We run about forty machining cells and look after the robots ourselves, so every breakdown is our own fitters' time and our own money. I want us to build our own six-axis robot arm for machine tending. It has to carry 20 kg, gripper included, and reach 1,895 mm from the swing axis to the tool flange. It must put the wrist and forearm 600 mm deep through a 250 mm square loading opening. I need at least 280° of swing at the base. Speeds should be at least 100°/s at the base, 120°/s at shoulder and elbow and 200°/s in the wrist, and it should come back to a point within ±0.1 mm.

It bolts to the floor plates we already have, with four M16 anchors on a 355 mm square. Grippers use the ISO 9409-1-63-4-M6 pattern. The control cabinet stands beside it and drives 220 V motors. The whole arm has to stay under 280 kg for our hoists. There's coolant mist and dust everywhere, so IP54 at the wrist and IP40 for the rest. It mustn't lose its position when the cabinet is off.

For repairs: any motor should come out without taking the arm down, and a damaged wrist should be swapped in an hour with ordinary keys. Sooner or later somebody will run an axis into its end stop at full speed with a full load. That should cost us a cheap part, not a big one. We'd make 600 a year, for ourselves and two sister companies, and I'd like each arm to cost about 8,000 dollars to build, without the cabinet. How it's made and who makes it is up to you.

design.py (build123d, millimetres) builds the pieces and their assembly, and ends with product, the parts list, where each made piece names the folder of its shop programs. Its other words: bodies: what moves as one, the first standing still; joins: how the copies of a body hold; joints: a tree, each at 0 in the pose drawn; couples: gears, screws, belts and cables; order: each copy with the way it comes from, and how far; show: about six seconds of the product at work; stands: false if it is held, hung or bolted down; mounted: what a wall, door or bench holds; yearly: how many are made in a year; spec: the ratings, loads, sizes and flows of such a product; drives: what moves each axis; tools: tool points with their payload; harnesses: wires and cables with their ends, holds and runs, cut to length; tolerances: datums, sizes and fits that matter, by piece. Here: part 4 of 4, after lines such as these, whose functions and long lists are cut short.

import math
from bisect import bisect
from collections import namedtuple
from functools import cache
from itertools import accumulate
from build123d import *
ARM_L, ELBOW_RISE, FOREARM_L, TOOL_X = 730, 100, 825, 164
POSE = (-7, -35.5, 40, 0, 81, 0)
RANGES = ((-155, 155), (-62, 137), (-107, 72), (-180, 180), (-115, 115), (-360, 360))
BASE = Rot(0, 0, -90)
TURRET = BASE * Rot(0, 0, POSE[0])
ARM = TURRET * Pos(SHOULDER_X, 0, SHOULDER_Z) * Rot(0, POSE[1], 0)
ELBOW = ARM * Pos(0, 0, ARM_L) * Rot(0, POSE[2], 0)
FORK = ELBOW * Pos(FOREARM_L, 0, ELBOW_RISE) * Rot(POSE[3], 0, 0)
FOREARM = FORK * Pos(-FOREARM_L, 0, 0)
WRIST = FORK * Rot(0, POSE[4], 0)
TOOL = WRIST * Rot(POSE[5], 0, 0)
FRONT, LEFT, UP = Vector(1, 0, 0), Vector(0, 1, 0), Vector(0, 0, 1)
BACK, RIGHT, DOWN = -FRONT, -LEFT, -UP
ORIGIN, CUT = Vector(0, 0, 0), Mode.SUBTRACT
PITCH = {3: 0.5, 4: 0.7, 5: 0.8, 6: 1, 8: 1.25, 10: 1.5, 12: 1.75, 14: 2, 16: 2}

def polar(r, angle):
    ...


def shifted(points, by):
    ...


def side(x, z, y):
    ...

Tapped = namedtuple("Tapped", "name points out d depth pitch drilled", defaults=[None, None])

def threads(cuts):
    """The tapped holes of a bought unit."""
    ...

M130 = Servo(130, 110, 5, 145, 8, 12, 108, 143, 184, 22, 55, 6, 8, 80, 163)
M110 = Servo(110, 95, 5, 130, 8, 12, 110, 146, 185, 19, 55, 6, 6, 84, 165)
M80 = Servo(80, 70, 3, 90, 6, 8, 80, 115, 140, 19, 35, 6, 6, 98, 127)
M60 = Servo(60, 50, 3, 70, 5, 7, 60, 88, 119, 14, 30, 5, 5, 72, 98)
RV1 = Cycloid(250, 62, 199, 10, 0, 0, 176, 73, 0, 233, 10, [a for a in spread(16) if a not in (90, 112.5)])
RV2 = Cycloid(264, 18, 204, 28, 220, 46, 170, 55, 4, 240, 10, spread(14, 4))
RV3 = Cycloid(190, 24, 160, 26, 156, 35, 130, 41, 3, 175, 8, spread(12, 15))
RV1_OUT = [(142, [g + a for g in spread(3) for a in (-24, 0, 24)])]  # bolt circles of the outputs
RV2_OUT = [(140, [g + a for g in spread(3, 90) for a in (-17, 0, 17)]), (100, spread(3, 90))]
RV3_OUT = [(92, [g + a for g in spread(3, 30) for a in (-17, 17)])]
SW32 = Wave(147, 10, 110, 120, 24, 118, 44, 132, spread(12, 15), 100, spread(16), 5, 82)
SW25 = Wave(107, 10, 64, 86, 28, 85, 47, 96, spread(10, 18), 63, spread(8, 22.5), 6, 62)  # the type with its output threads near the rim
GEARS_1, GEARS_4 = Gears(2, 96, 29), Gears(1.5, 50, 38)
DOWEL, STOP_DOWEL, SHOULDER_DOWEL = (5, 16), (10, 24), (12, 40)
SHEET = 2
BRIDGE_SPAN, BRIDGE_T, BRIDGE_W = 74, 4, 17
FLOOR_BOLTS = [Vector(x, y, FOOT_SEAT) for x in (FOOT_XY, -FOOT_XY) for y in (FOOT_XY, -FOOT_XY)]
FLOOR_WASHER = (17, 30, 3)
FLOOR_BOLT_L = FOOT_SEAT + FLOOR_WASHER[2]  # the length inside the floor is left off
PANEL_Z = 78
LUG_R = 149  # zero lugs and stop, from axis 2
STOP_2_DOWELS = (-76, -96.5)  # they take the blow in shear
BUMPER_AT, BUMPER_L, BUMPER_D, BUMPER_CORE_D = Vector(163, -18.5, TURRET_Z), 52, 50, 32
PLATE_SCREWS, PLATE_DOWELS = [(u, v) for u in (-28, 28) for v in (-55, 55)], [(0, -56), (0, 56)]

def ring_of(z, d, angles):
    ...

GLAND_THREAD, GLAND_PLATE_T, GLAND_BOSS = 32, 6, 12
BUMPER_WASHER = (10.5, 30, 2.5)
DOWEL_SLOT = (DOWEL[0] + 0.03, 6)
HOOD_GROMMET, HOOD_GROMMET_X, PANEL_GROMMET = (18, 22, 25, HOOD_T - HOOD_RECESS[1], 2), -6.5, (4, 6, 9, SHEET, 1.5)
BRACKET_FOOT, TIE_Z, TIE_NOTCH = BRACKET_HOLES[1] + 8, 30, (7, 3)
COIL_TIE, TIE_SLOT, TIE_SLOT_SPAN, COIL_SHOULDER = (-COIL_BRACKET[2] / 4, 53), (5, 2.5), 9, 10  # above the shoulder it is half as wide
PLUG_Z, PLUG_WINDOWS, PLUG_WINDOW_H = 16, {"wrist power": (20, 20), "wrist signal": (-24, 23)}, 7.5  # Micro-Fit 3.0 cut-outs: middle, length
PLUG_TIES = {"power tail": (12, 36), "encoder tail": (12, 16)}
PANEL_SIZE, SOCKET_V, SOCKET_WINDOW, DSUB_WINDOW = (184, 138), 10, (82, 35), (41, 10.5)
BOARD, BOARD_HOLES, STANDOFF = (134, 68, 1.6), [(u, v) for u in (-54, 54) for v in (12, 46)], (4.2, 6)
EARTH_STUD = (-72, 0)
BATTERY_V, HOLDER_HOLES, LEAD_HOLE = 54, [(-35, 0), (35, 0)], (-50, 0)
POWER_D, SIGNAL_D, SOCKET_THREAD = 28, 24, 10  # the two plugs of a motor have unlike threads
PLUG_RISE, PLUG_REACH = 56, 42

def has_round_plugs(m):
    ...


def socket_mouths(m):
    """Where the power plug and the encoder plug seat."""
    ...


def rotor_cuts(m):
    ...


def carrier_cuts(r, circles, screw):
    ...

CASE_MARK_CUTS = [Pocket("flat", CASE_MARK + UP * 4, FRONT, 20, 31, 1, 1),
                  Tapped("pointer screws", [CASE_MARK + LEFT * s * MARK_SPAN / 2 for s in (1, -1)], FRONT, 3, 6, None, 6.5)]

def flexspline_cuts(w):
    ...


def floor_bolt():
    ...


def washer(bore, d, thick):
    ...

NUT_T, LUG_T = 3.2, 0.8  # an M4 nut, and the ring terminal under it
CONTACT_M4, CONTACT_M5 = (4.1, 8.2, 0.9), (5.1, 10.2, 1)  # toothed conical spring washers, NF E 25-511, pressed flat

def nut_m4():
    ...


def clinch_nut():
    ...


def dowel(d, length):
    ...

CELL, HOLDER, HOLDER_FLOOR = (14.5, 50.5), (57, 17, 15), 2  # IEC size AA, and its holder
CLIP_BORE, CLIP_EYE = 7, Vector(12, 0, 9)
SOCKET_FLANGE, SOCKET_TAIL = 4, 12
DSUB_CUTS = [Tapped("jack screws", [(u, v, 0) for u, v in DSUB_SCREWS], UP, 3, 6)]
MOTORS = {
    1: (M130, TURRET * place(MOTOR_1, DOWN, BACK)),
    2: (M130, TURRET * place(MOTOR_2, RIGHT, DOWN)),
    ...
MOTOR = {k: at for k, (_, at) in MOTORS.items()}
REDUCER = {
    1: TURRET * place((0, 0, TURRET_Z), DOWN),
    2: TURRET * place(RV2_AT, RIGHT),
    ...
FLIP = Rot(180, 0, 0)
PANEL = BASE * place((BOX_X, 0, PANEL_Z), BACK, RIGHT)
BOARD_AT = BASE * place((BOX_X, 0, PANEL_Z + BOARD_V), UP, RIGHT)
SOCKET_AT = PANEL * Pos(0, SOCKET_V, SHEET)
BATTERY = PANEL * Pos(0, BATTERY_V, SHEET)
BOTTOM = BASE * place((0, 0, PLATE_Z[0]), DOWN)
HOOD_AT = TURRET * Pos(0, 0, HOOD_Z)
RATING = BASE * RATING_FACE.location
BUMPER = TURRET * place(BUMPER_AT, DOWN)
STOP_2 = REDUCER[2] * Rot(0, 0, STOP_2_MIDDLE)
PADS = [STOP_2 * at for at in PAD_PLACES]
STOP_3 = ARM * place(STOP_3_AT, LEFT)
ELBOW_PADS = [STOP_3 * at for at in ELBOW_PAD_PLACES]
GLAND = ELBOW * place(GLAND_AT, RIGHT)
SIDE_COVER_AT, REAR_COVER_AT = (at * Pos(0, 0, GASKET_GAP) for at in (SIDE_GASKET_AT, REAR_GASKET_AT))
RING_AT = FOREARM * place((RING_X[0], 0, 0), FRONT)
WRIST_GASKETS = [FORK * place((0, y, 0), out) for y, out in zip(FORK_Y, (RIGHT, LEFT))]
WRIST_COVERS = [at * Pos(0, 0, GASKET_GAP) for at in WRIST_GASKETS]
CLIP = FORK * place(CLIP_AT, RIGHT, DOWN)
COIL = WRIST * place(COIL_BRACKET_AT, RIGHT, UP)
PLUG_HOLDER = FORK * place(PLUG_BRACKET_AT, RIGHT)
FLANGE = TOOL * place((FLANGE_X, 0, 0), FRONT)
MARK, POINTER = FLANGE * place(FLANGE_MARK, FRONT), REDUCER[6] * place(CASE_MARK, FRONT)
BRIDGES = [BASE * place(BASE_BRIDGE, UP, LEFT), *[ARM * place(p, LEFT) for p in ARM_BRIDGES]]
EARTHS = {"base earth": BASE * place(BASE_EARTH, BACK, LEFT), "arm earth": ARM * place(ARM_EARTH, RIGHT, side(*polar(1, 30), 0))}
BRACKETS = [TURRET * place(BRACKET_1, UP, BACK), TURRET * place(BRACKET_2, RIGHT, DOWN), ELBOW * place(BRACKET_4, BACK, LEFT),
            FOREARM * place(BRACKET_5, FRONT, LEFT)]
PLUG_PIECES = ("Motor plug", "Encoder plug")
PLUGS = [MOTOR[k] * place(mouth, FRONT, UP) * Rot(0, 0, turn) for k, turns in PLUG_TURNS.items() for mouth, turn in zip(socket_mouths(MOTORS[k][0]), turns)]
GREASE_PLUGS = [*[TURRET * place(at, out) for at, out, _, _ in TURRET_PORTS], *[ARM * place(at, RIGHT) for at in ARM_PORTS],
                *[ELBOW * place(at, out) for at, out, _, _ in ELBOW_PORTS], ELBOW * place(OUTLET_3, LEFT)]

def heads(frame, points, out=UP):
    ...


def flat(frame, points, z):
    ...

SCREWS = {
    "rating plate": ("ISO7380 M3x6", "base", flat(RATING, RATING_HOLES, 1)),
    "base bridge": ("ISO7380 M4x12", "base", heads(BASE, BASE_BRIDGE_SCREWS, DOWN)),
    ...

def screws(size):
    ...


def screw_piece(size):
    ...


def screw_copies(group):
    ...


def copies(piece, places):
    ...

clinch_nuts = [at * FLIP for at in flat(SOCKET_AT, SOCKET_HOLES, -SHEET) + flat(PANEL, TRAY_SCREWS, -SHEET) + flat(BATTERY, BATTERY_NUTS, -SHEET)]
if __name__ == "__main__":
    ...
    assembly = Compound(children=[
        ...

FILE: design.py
        *copies(dowel(*SHOULDER_DOWEL), heads(REDUCER[2], ring_of(-SHOULDER_DOWEL[1] / 2, 2 * LUG_R, STOP_2_DOWELS))),  # Shoulder dowel
        BUMPER * Pos(0, 0, BUMPER_L) * washer(*BUMPER_WASHER),  # Bumper washer-1
        *copies(washer(3, *STANDOFF), flat(BOARD_AT, BOARD_HOLES, -STANDOFF[1])),  # Standoff
        *copies(washer(*FLOOR_WASHER), heads(BASE, FLOOR_BOLTS)),  # Floor washer
        *copies(floor_bolt(), heads(BASE, shifted(FLOOR_BOLTS, UP * FLOOR_WASHER[2]))),  # Floor bolt
        *copies(clinch_nut(), clinch_nuts),  # Clinch nut
        *copies(nut_m4(), [PANEL * Pos(*EARTH_STUD, -z) * FLIP for z in (0, NUT_T + LUG_T + CONTACT_M4[2])]),  # Earth nut
        PANEL * Pos(*EARTH_STUD, -NUT_T - LUG_T) * FLIP * washer(*CONTACT_M4),  # Contact washer M4-1
        *copies(washer(*CONTACT_M5), [at * Pos(0, 0, LUG_T) for at in EARTHS.values()]),  # Contact washer M5
        *screws("ISO4762 M3x8"),  # Cap screw M3x8
        *screws("ISO4762 M4x12"),  # Cap screw M4x12
        *screws("ISO4762 M4x16"),  # Cap screw M4x16
        *screws("ISO4762 M4x25"),  # Cap screw M4x25
        *screws("ISO4762 M5x12"),  # Cap screw M5x12
        *screws("ISO4762 M5x14"),  # Cap screw M5x14
        *screws("ISO4762 M5x16"),  # Cap screw M5x16
        *screws("ISO4762 M5x20"),  # Cap screw M5x20
        *screws("ISO4762 M5x30"),  # Cap screw M5x30
        *screws("ISO4762 M6x16"),  # Cap screw M6x16
        *screws("ISO4762 M6x20"),  # Cap screw M6x20
        *screws("ISO4762 M6x25"),  # Cap screw M6x25
        *screws("ISO4762 M6x30"),  # Cap screw M6x30
        *screws("ISO4762 M6x65"),  # Cap screw M6x65
        *screws("ISO4762 M8x25"),  # Cap screw M8x25
        *screws("ISO4762 M8x30"),  # Cap screw M8x30
        *screws("ISO4762 M8x35"),  # Cap screw M8x35
        *screws("ISO4762 M8x45"),  # Cap screw M8x45
        *screws("ISO4762 M8x50"),  # Cap screw M8x50
        *screws("ISO4762 M8x70"),  # Cap screw M8x70
        *screws("ISO4762 M10x35"),  # Cap screw M10x35
        *screws("ISO4762 M10x40"),  # Cap screw M10x40
        *screws("ISO4762 M10x55"),  # Cap screw M10x55
        *screws("ISO4762 M10x80"),  # Cap screw M10x80
        *screws("ISO4762 M10x130"),  # Cap screw M10x130
        *screws("ISO4762 M12x45"),  # Cap screw M12x45
        *screws("ISO4762 M14x35"),  # Cap screw M14x35
        *screws("ISO7380 M3x6"),  # Button screw M3x6
        *screws("ISO7380 M3x8"),  # Button screw M3x8
        *screws("ISO7380 M4x6"),  # Button screw M4x6
        *screws("ISO7380 M4x8"),  # Button screw M4x8
        *screws("ISO7380 M4x10"),  # Button screw M4x10
        *screws("ISO7380 M4x12"),  # Button screw M4x12
        *screws("ISO7380 M4x16"),  # Button screw M4x16
        *screws("ISO7380 M5x10"),  # Button screw M5x10
        *screws("ISO7380 M5x12"),  # Button screw M5x12
        *screws("ISO7380 M5x16"),  # Button screw M5x16
        *screws("ISO7380 M6x16"),  # Button screw M6x16
        *screws("ISO7380 M6x20"),  # Button screw M6x20
    ])


# ---------------------------------------------------------------- product: pieces, bodies, joints
def point(frame, *p):
    return (frame * Pos(*p)).position


def way(frame, v=UP):
    return point(frame, v) - frame.position


RED, BLACK, ABS_BLACK = "#c4203f paint", "#222326 paint", "#26282d plastic"
ALU, CAST_ALU = "aluminium 6061-T6", "aluminium A356"
HARD_ALU, TOUGH_STEEL = "aluminium 7075-T6", "alloy steel 42CrMo4"
MADE = {
    "Base": ("cast iron", BLACK), "Turret": ("ductile iron", RED), "Upper arm": ("ductile iron", RED),
    "Elbow housing": (CAST_ALU, RED), "Forearm": (CAST_ALU, RED), "Fork": (CAST_ALU, RED), "Wrist body": (CAST_ALU, RED),
    "Elbow side cover": ("ABS", ABS_BLACK), "Elbow rear cover": ("ABS", ABS_BLACK), "Wrist cover": ("ABS", "#3b3e47 plastic"),
    "Connector panel": ("steel DC01", BLACK), "Board tray": ("galvanised steel DX51D", "zinc steel"), "Encoder board": ("FR4", "green plastic"),
    "Rating plate": ("aluminium 5052-H32", "aluminium"), "Cable tube 1": ("steel C45", "blackened steel"), "Cable tube 4": ("steel C45", "blackened steel"),
    "Centre gear": (TOUGH_STEEL, "steel"), "Pinion 1": (TOUGH_STEEL, "steel"), "Roll gear": (TOUGH_STEEL, "steel"), "Pinion 4": (TOUGH_STEEL, "steel"),
    "Bumper core": (TOUGH_STEEL, "blackened steel"), "Bumper sleeve": ("TPU", "#cfd08a plastic"), "Stop pad": ("TPU", "#e2cf2a plastic"),
    "Shoulder stop": ("steel C45", "blackened steel"), "Elbow stop": ("steel C45", "blackened steel"), "Elbow ring": (ALU, RED),
    "Gland plate": (ALU, BLACK), "Roll ring": ("steel C45", "blackened steel"), "Motor plate": ("mild steel S235", "zinc steel"),
    "Motor pulley": (ALU, "aluminium"), "Wrist pulley": (ALU, "aluminium"), "Motor pulley flange": (HARD_ALU, "aluminium"),
    "Wrist pulley cap": (TOUGH_STEEL, "steel"), "Input shaft": (TOUGH_STEEL, "steel"), "Bearing cap": (ALU, "aluminium"),
    "Trunnion": (HARD_ALU, "aluminium"), "Wrist plate": (ALU, "#33343a paint"), "Tool flange": ("steel C45", "blackened steel"),
    "Zero mark": ("steel DC01", "blackened steel"), "Zero pointer": ("steel DC01", "blackened steel"),
    "Tie bridge": ("mild steel S235", "zinc steel"), "Tie bracket": ("galvanised steel DX51D", "zinc steel"),
    "Pinion 1 cap": (TOUGH_STEEL, "steel"), "Pinion 4 cap": (TOUGH_STEEL, "steel"), "Wrist gasket": ("foam", "black rubber"),
    "Elbow pad": ("TPU", "black plastic"), "Coil bracket": ("galvanised steel DX51D", "zinc steel"), "Plug bracket": ("galvanised steel DX51D", "zinc steel"),
    "Cable liner": ("acetal (POM)", "black plastic"), "Cable hood": (ALU, BLACK), "Bottom plate": ("galvanised steel DX51D", "zinc steel"),
    "Battery cover": ("ABS", ABS_BLACK),
    **{f"{name} gasket": ("foam", "black rubber") for name in ("Panel", "Battery", "Elbow side", "Elbow rear")},
}


def bought(name, grams, finish="steel", material="steel", **more):
    return {"bought": name, "grams": grams, "finish": finish, "material": material, **more}


def male(d, pitch, start, stop):
    return [{"male": True, "d": d, "pitch": pitch, "from": start, "to": stop}]


def servo_pieces(m, rating, holding, grams):
    name = f"AC servo motor {m.size} mm 220 V {rating} 3000 rpm with oil-sealed shaft, 24 V brake holding {holding} N m and absolute encoder"
    power, signal = (male(d, 1.5, at + FRONT * SOCKET_THREAD, at) if has_round_plugs(m) else [] for d, at in zip((POWER_D, SIGNAL_D), socket_mouths(m)))
    shares = {"stator": (0.6, power), "brake": (0.16, []), "encoder": (0.04, signal), "rotor": (0.2, threads(rotor_cuts(m)))}
    return {f"Motor {m.size} {part}": bought(name, grams * share, "steel" if part == "rotor" else "#16181e paint", threads=tapped)
            for part, (share, tapped) in shares.items()}


def cycloid_pieces(k, name, grams, finish, cuts):
    return {f"Reducer {k} case": bought(name, 0.42 * grams, finish), f"Reducer {k} carrier": bought(name, 0.54 * grams, threads=threads(cuts)),
            f"Reducer {k} input": bought(name, 0.04 * grams)}


def wave_pieces(size, name, grams, w, cuts=()):
    return {f"Circular spline {size}": bought(name, 0.45 * grams, threads=threads(cuts)), f"Wave generator {size}": bought(name, 0.15 * grams),
            f"Flexspline {size}": bought(name, 0.4 * grams, threads=threads(flexspline_cuts(w)))}


def plug_piece(name, grams, d):
    return bought(name, grams, "#1c1e20 paint", "zinc", threads=threads([Tapped("coupling ring", [ORIGIN], DOWN, d, SOCKET_THREAD + 3, 1.5)]))


RATIOS = {1: 36.75, 2: 129, 3: 121, 4: 50, 5: 50, 6: 50}  # of the reducers
PIECES = {
    **{name: {"folder": name.lower().replace(" ", "_"), "material": material, "finish": finish} for name, (material, finish) in MADE.items()},
    **servo_pieces(M130, "3 kW 9.55 N m", 16, 10500), **servo_pieces(M110, "1.5 kW 4.8 N m", 8, 6500),
    **servo_pieces(M80, "750 W 2.39 N m", 2.5, 2900), **servo_pieces(M60, "400 W 1.27 N m", 1.3, 1400),
    **cycloid_pieces(1, "hollow cycloidal reducer 100C 36.75:1 980 N m", 20000, "steel", carrier_cuts(RV1, RV1_OUT, 12)),
    **cycloid_pieces(2, "cycloidal reducer 120E 129:1 1180 N m", 21000, "#5b5a58 paint", carrier_cuts(RV2, RV2_OUT, 10)),
    **cycloid_pieces(3, "cycloidal reducer 40E 121:1 412 N m", 9500, "steel", carrier_cuts(RV3, RV3_OUT, 14)),
    **wave_pieces(32, "hollow strain wave reducer size 32 50:1 99 N m", 4300, SW32),

    **wave_pieces(25, "strain wave reducer size 25 50:1 51 N m", 1500, SW25, CASE_MARK_CUTS),
    "Bearing 6816 inner": bought("ball bearing 6816-2RS 80x100x10", 70), "Bearing 6816 outer": bought("ball bearing 6816-2RS 80x100x10", 80),
    "Bearing 6902 inner": bought("open ball bearing 6902 15x28x7", 6), "Bearing 6902 outer": bought("open ball bearing 6902 15x28x7", 10),
    "Bearing 6901 inner": bought("ball bearing 6901-2RS 12x24x6", 4), "Bearing 6901 outer": bought("ball bearing 6901-2RS 12x24x6", 7),
    "Lip seal 18": bought("radial shaft seal 18x26x4", 2, "black rubber", "rubber FKM"),
    "Lip seal 60": bought("radial shaft seal 60x75x8", 20, "black rubber", "rubber FKM"),
    "Lip seal 32": bought("radial shaft seal 32x42x7", 7, "black rubber", "rubber FKM"),
    **{f"O-ring {bore}": {"bought": f"ORING {bore}x3", "material": "rubber NBR"} for bore in (57, 80, 101, 105, 116, 155, 194, 199)},
    **{f"O-ring {bore}": {"bought": f"ORING {bore}x1.5", "material": "rubber NBR"} for bore in (50, 70)},
    "Sealing cap": bought("rubber-covered sealing cap 20x4", 1.5, "black rubber", "rubber NBR"),
    "Belt": bought("toothed belt HTD 475-5M-9", 18, "black rubber", "rubber CR"),
    "Pulley key": bought("parallel key DIN 6885 A 4x4x8", 1), "Generator key": bought("parallel key DIN 6885 A 5x5x10", 1.8),
    "Motor plug": plug_piece("angled circular plug size 28, M28x1.5, 7-pole 500 V 25 A", 110, POWER_D),
    "Encoder plug": plug_piece("angled screened circular plug size 24, M24x1.5, 10-pole 5 A", 85, SIGNAL_D),
    "Power socket": bought("heavy-duty bulkhead socket 16 B, EE insert of 32 poles and leading earth, 500 V 16 A", 260, "grey paint", "aluminium"),
    "Signal socket": bought("sealed D-sub 25 connector IP67, right-angle, for rear panel mounting, with gasket", 22, threads=threads(DSUB_CUTS)),
    "Jack screw": bought("D-sub jack screw M3x6 to 4-40", 1, threads=male(3, PITCH[3], ORIGIN, DOWN * 6)),
    "Elbow gland": bought("cable gland M32x1.5", 35, "black plastic", "PA6", threads=male(GLAND_THREAD, 1.5, ORIGIN, DOWN * 9)),
    "Cable clip": bought("screw-down cable clip 7 mm", 1, "black plastic", "PA6"),
    "Grease plug": bought("screw plug DIN 908 M10x1", 7, threads=male(10, 1, ORIGIN, DOWN * 8)),
    "Plug ring": bought("copper sealing ring DIN 7603 A 10x14x1", 0.6, "copper", "copper"),
    "Hood grommet": bought("rubber grommet, bore 18, for a 22 mm hole in a 3 mm wall", 2, "black rubber", "rubber NBR"),
    "Panel grommet": bought("rubber grommet, bore 4, for a 6 mm hole in a 2 mm wall", 0.2, "black rubber", "rubber NBR"),
    "Cell": bought("primary cell ER14505, size AA, 3.6 V 2.4 Ah", 18, "#5a3f92 plastic"),
    "Cell holder": bought("AA holder with spring clip contacts, two ears and leads", 6, "black plastic", "PP"),
    "Contact washer M4": bought("toothed conical contact washer NF E 25-511 Z M4", 0.3, "zinc steel"),
    "Contact washer M5": bought("captive toothed conical contact washer NF E 25-511 Z M5", 0.5, "zinc steel"),
    "Shoulder dowel": bought("hardened dowel pin ISO 8734 A 12x40", 35),
    "Floor bolt": bought("hexagon head anchor screw M16", 85, "zinc steel", threads=male(16, PITCH[16], ORIGIN, DOWN * FLOOR_BOLT_L)),
    "Dowel": {"bought": "ISO2338 5x16"}, "Standoff": {"bought": "STANDOFF M3x6"}, "Floor washer": {"bought": "ISO7089 M16"},
    "Clinch nut": {"bought": "CLINCH M4"}, "Earth nut": {"bought": "ISO4032 M4"},
    "Stop dowel": bought("hardened dowel pin ISO 8734 A 10x24", 15), "Bumper washer": bought("large washer ISO 7093 M10", 12, "zinc steel"),
    **{screw_piece(size): {"bought": size, "finish": "zinc steel"} for size, _, _ in SCREWS.values()},
}


def some(piece, *numbers):
    return [f"{piece}-{n}" for n in numbers]


def ones(*pieces):
    return [f"{piece}-1" for piece in pieces]


def motor_part(k, part):
    return f"Motor {MOTORS[k][0].size} {part}-{2 if k in (2, 6) else 1}"


def motor_case(k):
    return [motor_part(k, part) for part in ("stator", "brake", "encoder")]


def plugged(*ports):
    return some("Grease plug", *ports) + some("Plug ring", *ports)


BODIES = {
    "base": [],
    "turret": [*ones("Turret", "Reducer 1 case", "Reducer 2 case", "Bearing 6816 outer", "Lip seal 60", "O-ring 194", "O-ring 199", "Bumper core",
                     "Bumper sleeve", "Bumper washer", "Shoulder stop", "Cable hood", "Hood grommet"), *motor_case(1), *motor_case(2),
               *some("O-ring 116", 1, 2), *some("Shoulder dowel", 1, 2),
               *some("Tie bracket", 1, 2), *some("Stop pad", 1, 2), *some("Motor plug", 1, 2), *some("Encoder plug", 1, 2), *plugged(1, 2, 3)],
    "upper arm": [*ones("Upper arm", "Reducer 2 carrier", "Reducer 3 carrier", "Elbow stop"), *some("Tie bridge", 2, 3), *plugged(4, 5),
                  *some("O-ring 57", 1, 2), *some("Elbow pad", 1, 2), "Stop dowel-1", "Contact washer M5-2"],
    "elbow": [*ones("Elbow housing", "Reducer 3 case", "Elbow ring", "Elbow side cover", "Elbow rear cover", "Gland plate", "Elbow gland",
                    "Circular spline 32", "Lip seal 32", "O-ring 101", "O-ring 155", "O-ring 105", "O-ring 70"), *motor_case(3), *motor_case(4),
              "Tie bracket-3", "Motor plug-3", "Encoder plug-3", *plugged(6, 7, 8), *ones("Elbow side gasket", "Elbow rear gasket")],
    "forearm": [*ones("Forearm", "Fork", "Roll ring", "Flexspline 32", "Cable tube 4", "Motor plate", "Circular spline 25", "Bearing cap",
                      "Bearing 6902 outer", "Bearing 6901 outer", "Lip seal 18", "Trunnion", "Belt", "Cable clip", "Plug bracket"), *motor_case(5),
                "Bearing 6816 inner-2", "Tie bracket-4", *some("Wrist cover", 1, 2), *some("Dowel", 1, 2),
                *some("Wrist gasket", 1, 2), "O-ring 57-3", "O-ring 80-2"],
    "wrist": [*ones("Wrist body", "Wrist plate", "Flexspline 25", "Zero pointer"), "Circular spline 25-2", "Bearing 6816 outer-2", *motor_case(6),
              *some("Dowel", 3, 4), "O-ring 50-1", "O-ring 80-3", "Sealing cap-1", "Coil bracket-1"],
    "flange": ["Tool flange-1", "Flexspline 25-2", "Zero mark-1", "Sealing cap-2"],
    "input 1": ones("Reducer 1 input", "Centre gear", "Bearing 6816 inner"),
    "rotor 1": [motor_part(1, "rotor"), *ones("Pinion 1", "Pinion 1 cap")],
    "rotor 2": [motor_part(2, "rotor"), "Reducer 2 input-1"],
    "rotor 3": [motor_part(3, "rotor"), "Reducer 3 input-1"],
    "input 4": ones("Wave generator 32", "Roll gear"),
    "rotor 4": [motor_part(4, "rotor"), *ones("Pinion 4", "Pinion 4 cap")],
    "input 5": ones("Wave generator 25", "Input shaft", "Wrist pulley", "Wrist pulley cap", "Pulley key", "Generator key",
                    "Bearing 6902 inner", "Bearing 6901 inner"),
    "rotor 5": [motor_part(5, "rotor"), *ones("Motor pulley", "Motor pulley flange")],
    "rotor 6": [motor_part(6, "rotor"), "Wave generator 25-2"],
}
for group, (_, carrier, _) in SCREWS.items():
    BODIES[carrier] += screw_copies(group)

LINKS = ["base", "turret", "upper arm", "elbow", "forearm", "wrist", "flange"]
AXES = [(REDUCER[1], UP), (REDUCER[2], way(TURRET, LEFT)), (REDUCER[3], way(ARM, LEFT)), (REDUCER[4], way(ELBOW, FRONT)),
        (REDUCER[5], way(FORK, LEFT)), (REDUCER[6], way(WRIST, FRONT))]
CARRIED_BY = {1: "turret", 2: "turret", 3: "elbow", 4: "elbow", 5: "forearm", 6: "wrist"}
JOINTS = [
    *[{"name": f"axis {k + 1}", "type": "hinge", "on": LINKS[k], "moves": LINKS[k + 1], "at": point(at, 0, 0, 18), "axis": axis,
       "range": [limit - POSE[k] for limit in RANGES[k]]} for k, (at, axis) in enumerate(AXES)],
    *[{"name": f"input {k}", "type": "hinge", "on": CARRIED_BY[k], "moves": f"input {k}", "at": REDUCER[k].position, "axis": AXES[k - 1][1]} for k in (1, 4, 5)],
    *[{"name": f"rotor {k}", "type": "hinge", "on": CARRIED_BY[k], "moves": f"rotor {k}", "at": at.position, "axis": AXES[k - 1][1]} for k, at in MOTOR.items()],
]
COUPLES = [
    {"follows": "input 1", "drive": "axis 1", "ratio": -RATIOS[1], "between": ones("Reducer 1 input", "Reducer 1 carrier"), "unit": True},
    {"follows": "rotor 1", "drive": "input 1", "ratio": -GEARS_1.wheel / GEARS_1.pinion, "between": ones("Pinion 1", "Centre gear")},
    {"follows": "rotor 2", "drive": "axis 2", "ratio": RATIOS[2], "between": ones("Reducer 2 input", "Reducer 2 carrier"), "unit": True},
    {"follows": "rotor 3", "drive": "axis 3", "ratio": -RATIOS[3], "between": ones("Reducer 3 input", "Reducer 3 carrier"), "unit": True},
    {"follows": "input 4", "drive": "axis 4", "ratio": -RATIOS[4], "between": ones("Wave generator 32", "Flexspline 32"), "unit": True},
    {"follows": "rotor 4", "drive": "input 4", "ratio": -GEARS_4.wheel / GEARS_4.pinion, "between": ones("Pinion 4", "Roll gear")},
    {"follows": "input 5", "drive": "axis 5", "ratio": -RATIOS[5], "between": ones("Wave generator 25", "Flexspline 25"), "unit": True},
    {"follows": "rotor 5", "drive": "input 5", "between": ones("Motor pulley", "Wrist pulley"), "belt": "Belt-1"},
    {"follows": "rotor 6", "drive": "axis 6", "ratio": -RATIOS[6], "between": ["Wave generator 25-2", "Flexspline 25-2"], "unit": True},
]
# Rated and peak N m, and degrees a second: the lesser of the reducer's rating and of motor x ratio x efficiency.
DRIVES = {1: (930, 2450, 110), 2: (1045, 2700, 140), 3: (412, 1029, 134), 4: (99, 280, 273), 5: (51, 127, 240), 6: (47, 127, 375)}

PANEL_NUTS = some("Clinch nut", 1, 2, 3, 4, 7, 8, 9, 10)
PRESSED = [
    ("Cable tube 1-1", "Base-1"), ("Cable tube 4-1", "Roll ring-1"), ("Bearing 6816 inner-1", "Reducer 1 input-1"),
    ("Centre gear-1", "Reducer 1 input-1"), ("Bearing 6816 outer-2", "Wrist body-1"), ("Roll gear-1", "Wave generator 32-1"),
    *zip(some("Sealing cap", 1, 2), some("Flexspline 25", 1, 2)), ("Cable liner-1", "Cable tube 1-1"), ("Stop dowel-1", "Elbow stop-1"),
    # These are sold with their oversize or their knurl, and are drawn at nominal size
    ("Lip seal 60-1", "Turret-1"), ("Lip seal 32-1", "Elbow housing-1"), ("Lip seal 18-1", "Bearing cap-1"),
    *[(pin, "Shoulder stop-1") for pin in some("Shoulder dowel", 1, 2)],
    *zip(some("Dowel", 1, 2, 3, 4), ones("Roll ring", "Forearm", "Wrist body", "Wrist body")),
    *[(nut, "Connector panel-1") for nut in PANEL_NUTS],
    *[(insert, "Board tray-1") for insert in some("Standoff", 1, 2, 3, 4) + some("Clinch nut", 5, 6)],
    # Seats ground to k5, on either side of the shaft's collar, drawn at nominal size
    *[(ring, "Input shaft-1") for ring in ones("Bearing 6902 inner", "Bearing 6901 inner")],
]
# These bearing rings take a retaining compound that a puller can part. The outer ring in the turret slides, and comes out with reducer 1.
GLUED = [("Bearing 6816 inner-2", "Trunnion-1"), *[(ring, "Bearing cap-1") for ring in ones("Bearing 6902 outer", "Bearing 6901 outer")],
         ("Bumper sleeve-1", "Bumper core-1")]
SOLDERED = [("Signal socket-1", "Encoder board-1")]
CLIPPED = [("Cell-1", "Cell holder-1")]


# ---------------------------------------------------------------- order of assembly
def put(what, frame=None, toward=UP, travel=60):
    step = {"put": [what] if isinstance(what, str) else what}
    return step if frame is None else {**step, "from": way(frame, toward), "travel": travel}


def drive(group, travel=100):
    return put(screw_copies(group), SCREWS[group][2][0], UP, travel)


def aside(name, *steps):
    return {"group": name, "steps": list(steps)}


def servo(k):
    return [*motor_case(k), motor_part(k, "rotor")]


def cycloid(k):
    return ones(f"Reducer {k} case", f"Reducer {k} carrier", f"Reducer {k} input")


def strain_wave(size, n=1):
    return [f"{part} {size}-{n}" for part in ("Circular spline", "Flexspline", "Wave generator")]


def bearing(name, n):
    return [f"Bearing {name} {ring}-{n}" for ring in ("inner", "outer")]


def padded(pad, places):
    return [step for n, at in enumerate(places, 1) for step in (put(f"{pad}-{n}", at), drive(f"{pad.lower()} {n}"))]


def grease_plugs(ports, travel):
    return [step for n in ports for step in (aside(f"plug {n}", put(f"Grease plug-{n}"), put(f"Plug ring-{n}", GREASE_PLUGS[n - 1], DOWN, 20)),
                                             put(f"@plug {n}", GREASE_PLUGS[n - 1], UP, travel))]


def earth_screw(name, n):
    return aside(name, put(screw_copies(name)), put(f"Contact washer M5-{n}", EARTHS[name], DOWN, 20)), put(f"@{name}", EARTHS[name], UP, 130)


ORDER = [
    put("Base-1"), put("Cable tube 1-1", BASE, UP, 100), put("Cable liner-1", BASE, UP, 220), put("Rating plate-1", RATING), drive("rating plate"),
    {"put": ["Tie bridge-1"], "path": [way(BASE, FRONT * 60), DOWN * 60]}, drive("base bridge"),
    # axis 1
    aside("reducer 1", put(cycloid(1)), put("O-ring 194-1", TURRET, UP, 100), put("Centre gear-1", TURRET), put(bearing(6816, 1), TURRET)),
    aside("turret", put("Turret-1"), put("Bumper core-1", BUMPER), put("Bumper sleeve-1", BUMPER), put("Bumper washer-1", BUMPER), drive("bumper"),
          put("Lip seal 60-1", TURRET, DOWN, 160), put("@reducer 1", TURRET, DOWN, 160), drive("case 1")),
    put("O-ring 80-1", BASE, UP, 200), put("@turret", BASE, UP, 200), drive("carrier 1", 260),
    aside("hood", put("Cable hood-1"), put("Hood grommet-1", HOOD_AT, UP, 20)), put("@hood", TURRET, UP, 350),
    put("Tie bracket-1", TURRET, UP, 350), drive("bracket 1", 350), put("Tie bracket-2", TURRET, RIGHT, 200), drive("bracket 2", 200),
    *grease_plugs((1, 2, 3), 250),
    aside("motor 1", put(servo(1)), put("Pinion 1-1", MOTOR[1]), put("Pinion 1 cap-1", MOTOR[1]), drive("pinion 1")),
    put("O-ring 116-1", TURRET, UP, 300), put("@motor 1", TURRET, UP, 400), drive("motor 1", 320),
    # axis 2
    aside("reducer 2", put(cycloid(2)), put("O-ring 199-1", TURRET, LEFT, 100)), put("@reducer 2", TURRET, RIGHT, 260), drive("case 2", 220),
    put("O-ring 116-2", TURRET, LEFT, 250), put(servo(2), TURRET, LEFT, 300), drive("motor 2", 260), drive("input 2", 220),
    aside("stop 2", put("Shoulder stop-1"), put(some("Shoulder dowel", 1, 2), STOP_2, DOWN), *padded("Stop pad", PADS)),
    put("@stop 2", TURRET, RIGHT, 200), drive("stop 2", 220),
    aside("stop 3", put("Elbow stop-1"), put("Stop dowel-1", STOP_3, DOWN), *padded("Elbow pad", ELBOW_PADS)),
    aside("upper arm", put("Upper arm-1"),
          {"put": ["Tie bridge-2"], "path": [way(ARM, LEFT * 12), way(ARM, DOWN * 100), way(ARM, RIGHT * 100)]},
          {"put": ["Tie bridge-3"], "path": [way(ARM, LEFT * 14), way(ARM, UP * 85), way(ARM, RIGHT * 100)]},
          drive("arm bridges"), put(some("O-ring 57", 1, 2), ARM, LEFT, 100),
          put("@stop 3", STOP_3, UP, 100), drive("stop 3"), *grease_plugs((4, 5), 130)),
    put("@upper arm", ARM, RIGHT, 200), drive("carrier 2", 170),
    # axes 3 and 4
    aside("reducer 3", put(cycloid(3)), put("O-ring 155-1", ELBOW, LEFT, 100)),
    aside("reducer 4", put(strain_wave(32)), put("O-ring 105-1", ELBOW, BACK), put("Roll gear-1", ELBOW, BACK)),
    aside("motor 4", put(servo(4)), put("Pinion 4-1", MOTOR[4]), put("Pinion 4 cap-1", MOTOR[4]), drive("pinion 4"), put("O-ring 70-1", MOTOR[4])),
    aside("elbow", put("Elbow housing-1"), put("@reducer 3", ELBOW, RIGHT, 130), put("Elbow ring-1", ELBOW, RIGHT), drive("case 3"),
          put("Lip seal 32-1", ELBOW, FRONT, 100), put("@reducer 4", ELBOW, FRONT, 100), drive("case 4"),
          {"put": ["Tie bracket-3"], "path": [way(ELBOW, BACK * 20), way(ELBOW, UP * 40), way(ELBOW, BACK * 280)]}, drive("bracket 4", 300),
          put("@motor 4", ELBOW, BACK, 340), drive("motor 4", 300),
          put("O-ring 101-1", ELBOW, LEFT, 200), put(servo(3), ELBOW, LEFT, 230), drive("motor 3", 230), drive("input 3"),
          *grease_plugs((6, 7, 8), 220),
          put("Gland plate-1", GLAND), drive("gland plate"), put("Elbow gland-1", GLAND)),
    put("@elbow", ELBOW, LEFT, 400), drive("carrier 3", 150),
    aside("roll ring", put("Roll ring-1"), put("Cable tube 4-1", RING_AT, UP, 140), put("O-ring 57-3", RING_AT, DOWN, 140)),
    put("@roll ring", RING_AT, UP, 140), drive("roll ring"),
    put("Dowel-1", RING_AT), put("Forearm-1", RING_AT), drive("forearm", 340), put("Dowel-2", RING_AT),
    put("Tie bracket-4", RING_AT), drive("bracket 5"),
    # the arm's harness, tied in the forearm's open mouth
    *[put(f"{plug}-{k}", PLUGS[2 * k - 2 + n], UP, 20) for k in (1, 2) for n, plug in enumerate(PLUG_PIECES)],
    *[{"put": [f"{plug}-3"], "path": [way(at, UP * 11), way(ELBOW, LEFT * 200)]} for plug, at in zip(PLUG_PIECES, PLUGS[4:])],
    *earth_screw("base earth", 1), *earth_screw("arm earth", 2),
    # the wrist, built, wired and tested on the bench
    aside("wrist body", put("Wrist body-1"), put(bearing(6816, 2), WRIST, RIGHT), put(some("Dowel", 3, 4), WRIST, FRONT)),
    aside("input shaft", put("Input shaft-1"), put(bearing(6902, 1), REDUCER[5]), put("Generator key-1", REDUCER[5], FRONT)),
    aside("input 5", put("Bearing cap-1"), put(bearing(6901, 1), REDUCER[5]), put("Lip seal 18-1", REDUCER[5]), put("@input shaft", REDUCER[5]),
          put("Pulley key-1", REDUCER[5], DOWN), put("O-ring 80-2", REDUCER[5])),
    aside("motor 5", put(servo(5)), put("Motor plate-1", MOTOR[5]), drive("motor 5", 140), put("Motor pulley-1", MOTOR[5])),
    aside("axis 6", put("Wrist plate-1"), put("O-ring 50-1", WRIST, BACK), put(servo(6), WRIST, BACK), drive("motor 6", 140),
          put("O-ring 80-3", WRIST, FRONT), put(strain_wave(25, 2), WRIST, FRONT),
          drive("case 6"), drive("input 6"), put("Sealing cap-2", FLANGE), put("Tool flange-1", FLANGE), drive("flange"),
          put("Zero pointer-1", POINTER), drive("pointer"), put("Zero mark-1", MARK), drive("mark")),
    aside("wrist", put("Fork-1"), put("@wrist body", FORK, FRONT, 180), put(strain_wave(25), FORK, LEFT, 100), drive("wrist body", 160),
          put("@input 5", FORK, LEFT), drive("case 5"), drive("input 5", 180), put("Sealing cap-1", FORK, RIGHT, 180),
          put("@axis 6", WRIST, FRONT, 160), drive("wrist plate"),
          {"put": ["Coil bracket-1"], "path": [way(WRIST, RIGHT * 8), way(WRIST, DOWN * 12), way(WRIST, RIGHT * 80)]}, drive("coil bracket"),
          put("Trunnion-1", FORK, RIGHT), drive("trunnion"),
          put("Plug bracket-1", PLUG_HOLDER), drive("plug bracket"), put("Cable clip-1", CLIP), drive("clip"),
          put("@motor 5", FORK, LEFT, 180), drive("motor plate"), put("Wrist pulley-1", FORK, LEFT), put("Belt-1", FORK, LEFT),
          put(ones("Motor pulley flange", "Wrist pulley cap"), FORK, LEFT), drive("motor pulley"), drive("wrist pulley")),
    put("@wrist", FORK, FRONT, 120), *[put(copy, at, UP, 300) for copy, at in zip(screw_copies("fork"), SCREWS["fork"][2])],
    # panel and covers
    aside("board", put("Encoder board-1"), put("Signal socket-1", BASE)),
    aside("tray", put("Board tray-1"), put(some("Standoff", 1, 2, 3, 4), BASE, DOWN, 30), put(some("Clinch nut", 5, 6), BASE, FRONT, 100),
          put("@board", BASE), drive("board")),
    aside("panel", put("Connector panel-1"), put(PANEL_NUTS, BASE, FRONT),
          put("@tray", BASE, FRONT), put(some("Jack screw", 1, 2), PANEL), drive("tray"), put("Power socket-1", PANEL), drive("socket"),
          drive("earth"), *[put(piece, BASE, FRONT, 100) for piece in ("Earth nut-1", "Contact washer M4-1", "Earth nut-2")],
          put("Panel grommet-1", PANEL), put("Cell holder-1", PANEL), drive("cell holder")),
    put("Panel gasket-1", PANEL), put("@panel", PANEL, UP, 100), drive("panel"), put("Bottom plate-1", BOTTOM), drive("bottom plate"),
    put("Cell-1", PANEL), put("Battery gasket-1", PANEL), put("Battery cover-1", PANEL), drive("battery cover"),
    put("Elbow side gasket-1", SIDE_COVER_AT, UP, 100), put("Elbow rear gasket-1", REAR_COVER_AT),
    put("Elbow side cover-1", SIDE_COVER_AT, UP, 100), drive("side cover"), put("Elbow rear cover-1", REAR_COVER_AT), drive("rear cover"),
    *[put(f"Wrist gasket-{n + 1}", at) for n, at in enumerate(WRIST_GASKETS)],
    put("Wrist cover-1", WRIST_COVERS[0]), drive("right cover"), put("Wrist cover-2", WRIST_COVERS[1]), drive("left cover"),
    put(some("Floor washer", 1, 2, 3, 4), BASE), put(some("Floor bolt", 1, 2, 3, 4), BASE, UP, 100),
]


# ---------------------------------------------------------------- harness
# Supply, six servo drives, their fuses, brake outputs and the stop button are in the cabinet, which is left out; the stop button
# takes the drives' torque away and drops the brakes. Two cables come from it, to the base's panel.
#   Motors, 3 x 220 V from drive n, by the power socket, pins 5n-4 to 5n-2: 12, 12, 6, 4, 2.6 and 2.6 A, peaks 3 times that.
#   Brakes, 24 V from the brake output of drive n, pins 5n-1 and 5n: 0.9, 0.9, 0.7, 0.5, 0.3 and 0.3 A.
#   Encoders, 5 V 0.6 A and one RS-485 pair to each drive, by the D-sub and the encoder board, on three screened twisted pairs each.
#   Each screen's drain wire has a pin in every plug; the board joins them to the D-sub's shell and the earthed panel.
#   The turn counters, 3.6 V 0.3 mA from the cell under the battery cover, behind 100 ohms and a diode on that board.
#   Earth, from the socket's leading PE contact to a welded splice, and from there to panel, base, upper arm and each motor;
#   the other links take it from their motors' bare flanges.
# The wrist has a harness of its own, which parts from the arm's at two plugs under the right cover.
WIRE_SIZES = {1: (2.5, 12, 0.9), 2: (2.5, 12, 0.9), 3: (1, 6, 0.7), 4: (0.75, 4, 0.5), 5: (0.5, 2.6, 0.3), 6: (0.5, 2.6, 0.3)}  # mm2, A, brake's A
MOTOR_LEADS = {"U": "red", "V": "white", "W": "black", "PE": "green-yellow", "BRAKE+": "brown", "BRAKE-": "blue"}
CORE_COLOURS = ("red", "black", "blue", "violet", "orange", "grey", "green")  # the last is the sleeve of the drain wire
LOOP_COVER = "conduit 19"
ARM_MOTORS, WRIST_MOTORS = (1, 2, 3, 4), (5, 6)
WRIST_PLUGS = {"wrist power": "Micro-Fit 2x6", "wrist signal": "Micro-Fit 2x7"}
COIL_TURN = [side(*polar(52 - 2 * k, 55 * k - 90), -90 + k) for k in range(8)]


def encoder_nets(k):
    return "+5V", "GND", f"SD{k}+", f"SD{k}-", "VBAT", "GND", "SHIELD"


def pins(plug, count, before=0):
    return [f"{plug}.{before + n + 1}" for n in range(count)]


def supply_pins(k):
    """Where the leads of a motor begin in the base."""
    poles = pins("socket", 5, 5 * (k - 1))
    return [*poles[:3], "splice.1", *poles[3:]]


def wrist_pins(k):
    return pins("wrist power", 6, 6 * (k - 5))


def motor_wires(k, starts, ends):
    size, amps, brake = WIRE_SIZES[k]
    return [[lead if lead == "PE" else f"M{k} {lead}", starts[n], ends[n], f"{size if n < 4 else 0.34} mm2 PTFE flex {colour}",
             (amps, amps, amps, 0, brake, brake)[n]] for n, (lead, colour) in enumerate(MOTOR_LEADS.items())]


def encoder_cable(k, start, stop):
    before = [7 * (k - 5) * (plug == "wrist signal") for plug in (start, stop)]
    cores = [[net, *(str(n + pin) for n in before), colour, 0.1 * (pin < 3)] for pin, (net, colour) in enumerate(zip(encoder_nets(k), CORE_COLOURS), 1)]
    size, d = (0.08, 3.5) if start == "wrist signal" else (0.14, 4)
    return {"kind": f"3x2x{size} screened robot cable with drain wire", "d": d, "from": start, "to": stop, "cores": cores}


def motor_ends(k):
    m, at = MOTORS[k]
    ends = {}
    for n, (name, part, plug) in enumerate((("power", "stator" if m.power < m.stator else "brake", "Micro-Fit 2x3"), ("encoder", "encoder", "JST PA 7"))):
        if has_round_plugs(m):
            drawn = PLUGS[2 * (k - 1) + n]
            fitting = {"drawn": f"{PLUG_PIECES[n]}-{k}", "at": point(drawn, PLUG_REACH, 0, PLUG_RISE), "out": way(drawn, FRONT),
                       "by": ("M23 7", "M23 10")[n],
                       "keyed": "numbered sleeves"}
        else:
            fitting = {"by": plug, "at": point(at, socket_mouths(m)[n]), "out": way(at, FRONT), "row": way(at, LEFT),
                       **({"exit": way(at, DOWN), "after": "@motor 5"} if k == 5 else {})}
        ends[f"{name} {k}"] = {"on": motor_part(k, part), "fitted_in_place": k in ARM_MOTORS, **fitting}
    return ends


def wrist_plug(name, out, **more):
    at = point(PLUG_HOLDER, SHEET / 2, PLUG_WINDOWS[name][0], PLUG_Z)
    return {"on": "Plug bracket-1", "by": WRIST_PLUGS[name], "at": at, "out": way(FORK, out), "row": way(FORK, UP), **more}


def earth_wire(to, size):
    return ["PE", "splice.1", to, f"{size} mm2 PTFE flex green-yellow"]


def hold(frame, at, along, **by):
    return {**by, "at": point(frame, at), "along": way(frame, along)}


def past(frame, *points):
    return [point(frame, p) for p in points]


def run(*via, cover="sleeve"):
    return {"via": list(via), "cover": cover}


HARNESSES = [{
    "name": "Arm harness",
    "after": "Encoder plug-3",
    "ends": {
        "socket": {"on": "Connector panel-1", "drawn": "Power socket-1", "by": "heavy-duty 32", "amps": 16, "mm2": 2.5,
                   "at": point(SOCKET_AT, 0, 0, -SOCKET_TAIL), "out": way(BASE, FRONT)},
        "earth": {"on": screw_copies("earth")[0], "by": "ring M4", "at": point(PANEL, *EARTH_STUD, -NUT_T), "out": way(PANEL, FRONT), "row": way(BASE, FRONT)},
        **{name: {"on": screw_copies(name)[0], "by": "ring M5", "at": at.position, "out": way(at, FRONT), "row": way(at)} for name, at in EARTHS.items()},
        "splice": {"by": "splice", "at": point(BASE, -140, -48, 112), "along": way(BASE, FRONT)},
        **{f"board {k}": {"board": "Encoder board-1", "ref": f"J{k + 1}", "keyed": "numbered sleeves"} for k in MOTORS},
        **{name: fitting for k in ARM_MOTORS for name, fitting in motor_ends(k).items()},
        **{name: wrist_plug(name, BACK, mates=f"Wrist harness.{name}", after="@wrist", fitted_in_place=True) for name in WRIST_PLUGS},
    },
    "holds": {
        "box": hold(BASE, (-205, 0, PANEL_Z + SOCKET_V), FRONT),
        "base": hold(BRIDGES[0], (0, 0, BRIDGE_T + 10.5), RIGHT, tie="Tie bridge-1"),
        "turret": hold(BRACKETS[0], (-10.5, 0, TIE_Z), UP, tie="Tie bracket-1"),
        "web": hold(BRACKETS[1], (-13, 0, TIE_Z), UP, tie="Tie bracket-2"),
        "arm foot": hold(BRIDGES[1], (0, 0, BRIDGE_T + 13), RIGHT, tie="Tie bridge-2"),
        "arm head": hold(BRIDGES[2], (0, 0, BRIDGE_T + 13), (0, -1, -0.2), tie="Tie bridge-3"),
        "elbow": hold(GLAND, (0, 0, GLAND_BOSS + 24), DOWN, by="Elbow gland-1"),
        "roll": hold(BRACKETS[2], (-5, 0, TIE_Z), DOWN, tie="Tie bracket-3"),
        "neck": hold(BRACKETS[3], (-5, 0, TIE_Z), UP, tie="Tie bracket-4"),
    },
    "runs": [
        ["socket", 62, "box"],
        # A service loop in the bell lets the panel and its board be drawn right out of the box.
        run("box", 235, *past(BASE, (-165, 30, 98), (-150, 62, 70), (-155, 30, 38)), "base", cover="ties"),
        ["box", 105, *past(BASE, (-240, 25, 95)), "earth"],
        ["box", 90, "splice"],
        ["box", 95, *past(BASE, (-240, -25, 95)), "base earth"],
        *[[f"board {k}", 215, *past(BASE, (-150, 18 * (3.5 - k), 106)), "base"] for k in MOTORS],
        # Across axes 1 and 4 the wires lie loose, so that each twists by itself; a bow in the bell shares the turn of axis 1,
        # where they run in a sleeve, through the liner and the hood.
        run("base", 480, *past(BASE, (-40, 0, 28), (25, 0, 50), (22, 0, 110), (0, 0, 170)), *past(HOOD_AT, (HOOD_GROMMET_X, 0, 0)), "turret"),
        run("turret", 230, *past(TURRET, (-35, 12, 425), (-110, 25, 410)), "power 1"),
        ["turret", 230, *past(TURRET, (-25, 10, 440), (-90, 35, 475)), "encoder 1"],
        run("turret", 215, *past(TURRET, (12, 25, 415), (60, 48, 395), (92, 64, 362)), "power 2"),
        ["turret", 270, *past(TURRET, (10, 22, 430), (70, 50, 425), (90, 110, 388)), "encoder 2"],
        run("turret", 110, *past(TURRET, (-4, -35, 418)), "web"),
        run("web", 460, *past(TURRET, (0, -150, 385), (55, -205, 360), (115, -215, 420), (135, -200, 495)), "arm foot", cover=LOOP_COVER),
        ["arm foot", 120, *past(ARM, (-25, -165, 70)), "arm earth"],
        run("arm foot", 545, *past(ARM, (-25, -185, 360)), "arm head"),
        run("arm head", 395, *past(ARM, (-20, -208, 700)), *past(ELBOW, (-10, -266, 0), (36, -255, 68), (44, -200, 128)), "elbow", cover=LOOP_COVER),
        run("elbow", 190, *past(ELBOW, (48, -55, 130), (74, -12, 108)), "power 3"),
        ["elbow", 280, *past(ELBOW, (36, -55, 130), (22, 0, 114), (18, 60, 108)), "encoder 3"],
        run("elbow", 90, "power 4"),
        ["elbow", 100, "encoder 4"],
        run("elbow", 200, *past(ELBOW, (54, -60, 128), (80, -18, 100)), "roll"),
        ["roll", 466, *past(FOREARM, (170, 0, 0), (270, 0, 0), (420, -6, -10)), "neck"],
        ["neck", 112, *past(FORK, (-208, -48, 14)), "wrist power"],
        ["neck", 112, *past(FORK, (-208, -48, -18)), "wrist signal"],
    ],
    "wires": [*[wire for k in MOTORS for wire in motor_wires(k, supply_pins(k), pins(f"power {k}", 6) if k in ARM_MOTORS else wrist_pins(k))],
              earth_wire("socket.PE", 2.5), earth_wire("earth.1", 2.5), earth_wire("base earth.1", 2.5), earth_wire("arm earth.1", 1.5)],
    "cables": [encoder_cable(k, f"board {k}", f"encoder {k}" if k in ARM_MOTORS else "wrist signal") for k in MOTORS],
}, {
    "name": "Wrist harness",
    "after": "Cable clip-1",
    "ends": {**{name: wrist_plug(name, FRONT) for name in WRIST_PLUGS}, **motor_ends(5), **motor_ends(6)},
    "holds": {
        "cheek": hold(CLIP, CLIP_EYE, LEFT, by="Cable clip-1"),
        **{name: hold(PLUG_HOLDER, (*at, -2), BACK, tie="Plug bracket-1") for name, at in PLUG_TIES.items()},
        "coil": hold(COIL, (-3.3, *COIL_TIE), LEFT, tie="Coil bracket-1"),
    },
    "runs": [
        ["wrist power", 50, *past(FORK, (-128, -62, 28)), "power tail", 115, *past(FORK, (-200, -38, 25)), "power 5"],
        ["wrist signal", 80, *past(FORK, (-122, -66, -4)), "encoder tail", 80, *past(FORK, (-190, -54, 8)), "encoder 5"],
        ["wrist power", 95, "cheek"],
        ["wrist signal", 56, "cheek"],
        # A clock spring of wires round axis 5, between the trunnion and the cover.
        run("cheek", 460, *past(FORK, *COIL_TURN), "coil"),
        ["coil", 65, *past(WRIST, (-4, -78, 22), (4, -62, 6)), "power 6"],
        ["coil", 75, *past(WRIST, (-12, -76, 20)), "encoder 6"],
    ],
    "wires": [wire for k in WRIST_MOTORS for wire in motor_wires(k, wrist_pins(k), pins(f"power {k}", 6))],
    "cables": [encoder_cable(k, "wrist signal", f"encoder {k}") for k in WRIST_MOTORS],
}, {
    "name": "Cell leads",
    "after": "Cell holder-1",
    "ends": {"holder": {"on": "Cell holder-1", "by": "lead", "at": point(BATTERY, -HOLDER[0] / 2, 0, 12), "out": way(BATTERY, BACK), "row": way(BATTERY, LEFT)},
             "board": {"board": "Encoder board-1", "ref": "J8", "fitted_in_place": True}},
    "holds": {},
    "runs": [["holder", 130, *past(BATTERY, (*LEAD_HOLE, 3), (*LEAD_HOLE, -6), (LEAD_HOLE[0], -22, -28)), "board"]],
    "wires": [["CELL", "holder.1", "board.1", "AWG26 red", 0.001], ["GND", "holder.2", "board.2", "AWG26 black", 0.001]],
}]


def move(seconds, *angles):
    return {"move": {f"axis {k + 1}": angle - POSE[k] for k, angle in enumerate(angles)}, "seconds": seconds}


product = {
    "name": "Six-axis industrial robot arm, 20 kg",
    "yearly": 600,
    "pieces": PIECES,
    "bodies": BODIES,
    "joins": [[a, b, how] for how, pairs in (("press", PRESSED), ("glue", GLUED), ("solder", SOLDERED), ("clamp", CLIPPED)) for a, b in pairs],
    "joints": JOINTS,
    "couples": COUPLES,
    "drives": [{"joint": f"axis {k}", "by": [motor_part(k, "stator"), motor_part(k, "rotor")], "rated": rated, "peak": peak, "speed": speed, "brake": True}
               for k, (rated, peak, speed) in DRIVES.items()],
    "tools": [{"on": "Tool flange-1", "at": point(TOOL, TOOL_X, 0, 0), "payload_kg": 20}],
    "harnesses": HARNESSES,
    "order": ORDER,
    "show": [move(1.2, -60, 30, 15, 0, 45, 0), move(0.8, -60, -5, 10, 0, 85, 0), move(1.8, 100, 0, 0, 90, 45, 180),
             move(0.8, 100, 35, -40, 90, -40, 360), move(1.6, *POSE)],
    "tolerances": {"Wrist plate": {"features": [{"at": Vector(*PLATE_DOWELS[1]) + (s * DOWEL_SLOT[0] / 2, 0, DOWEL[1] / 4), "place": 0.01} for s in (1, -1)]}},
    "stands": False,
    "mounted": ["Base-1", *some("Floor bolt", 1, 2, 3, 4)],
    "spec": {"grams": 230000, "volts": 220},
}
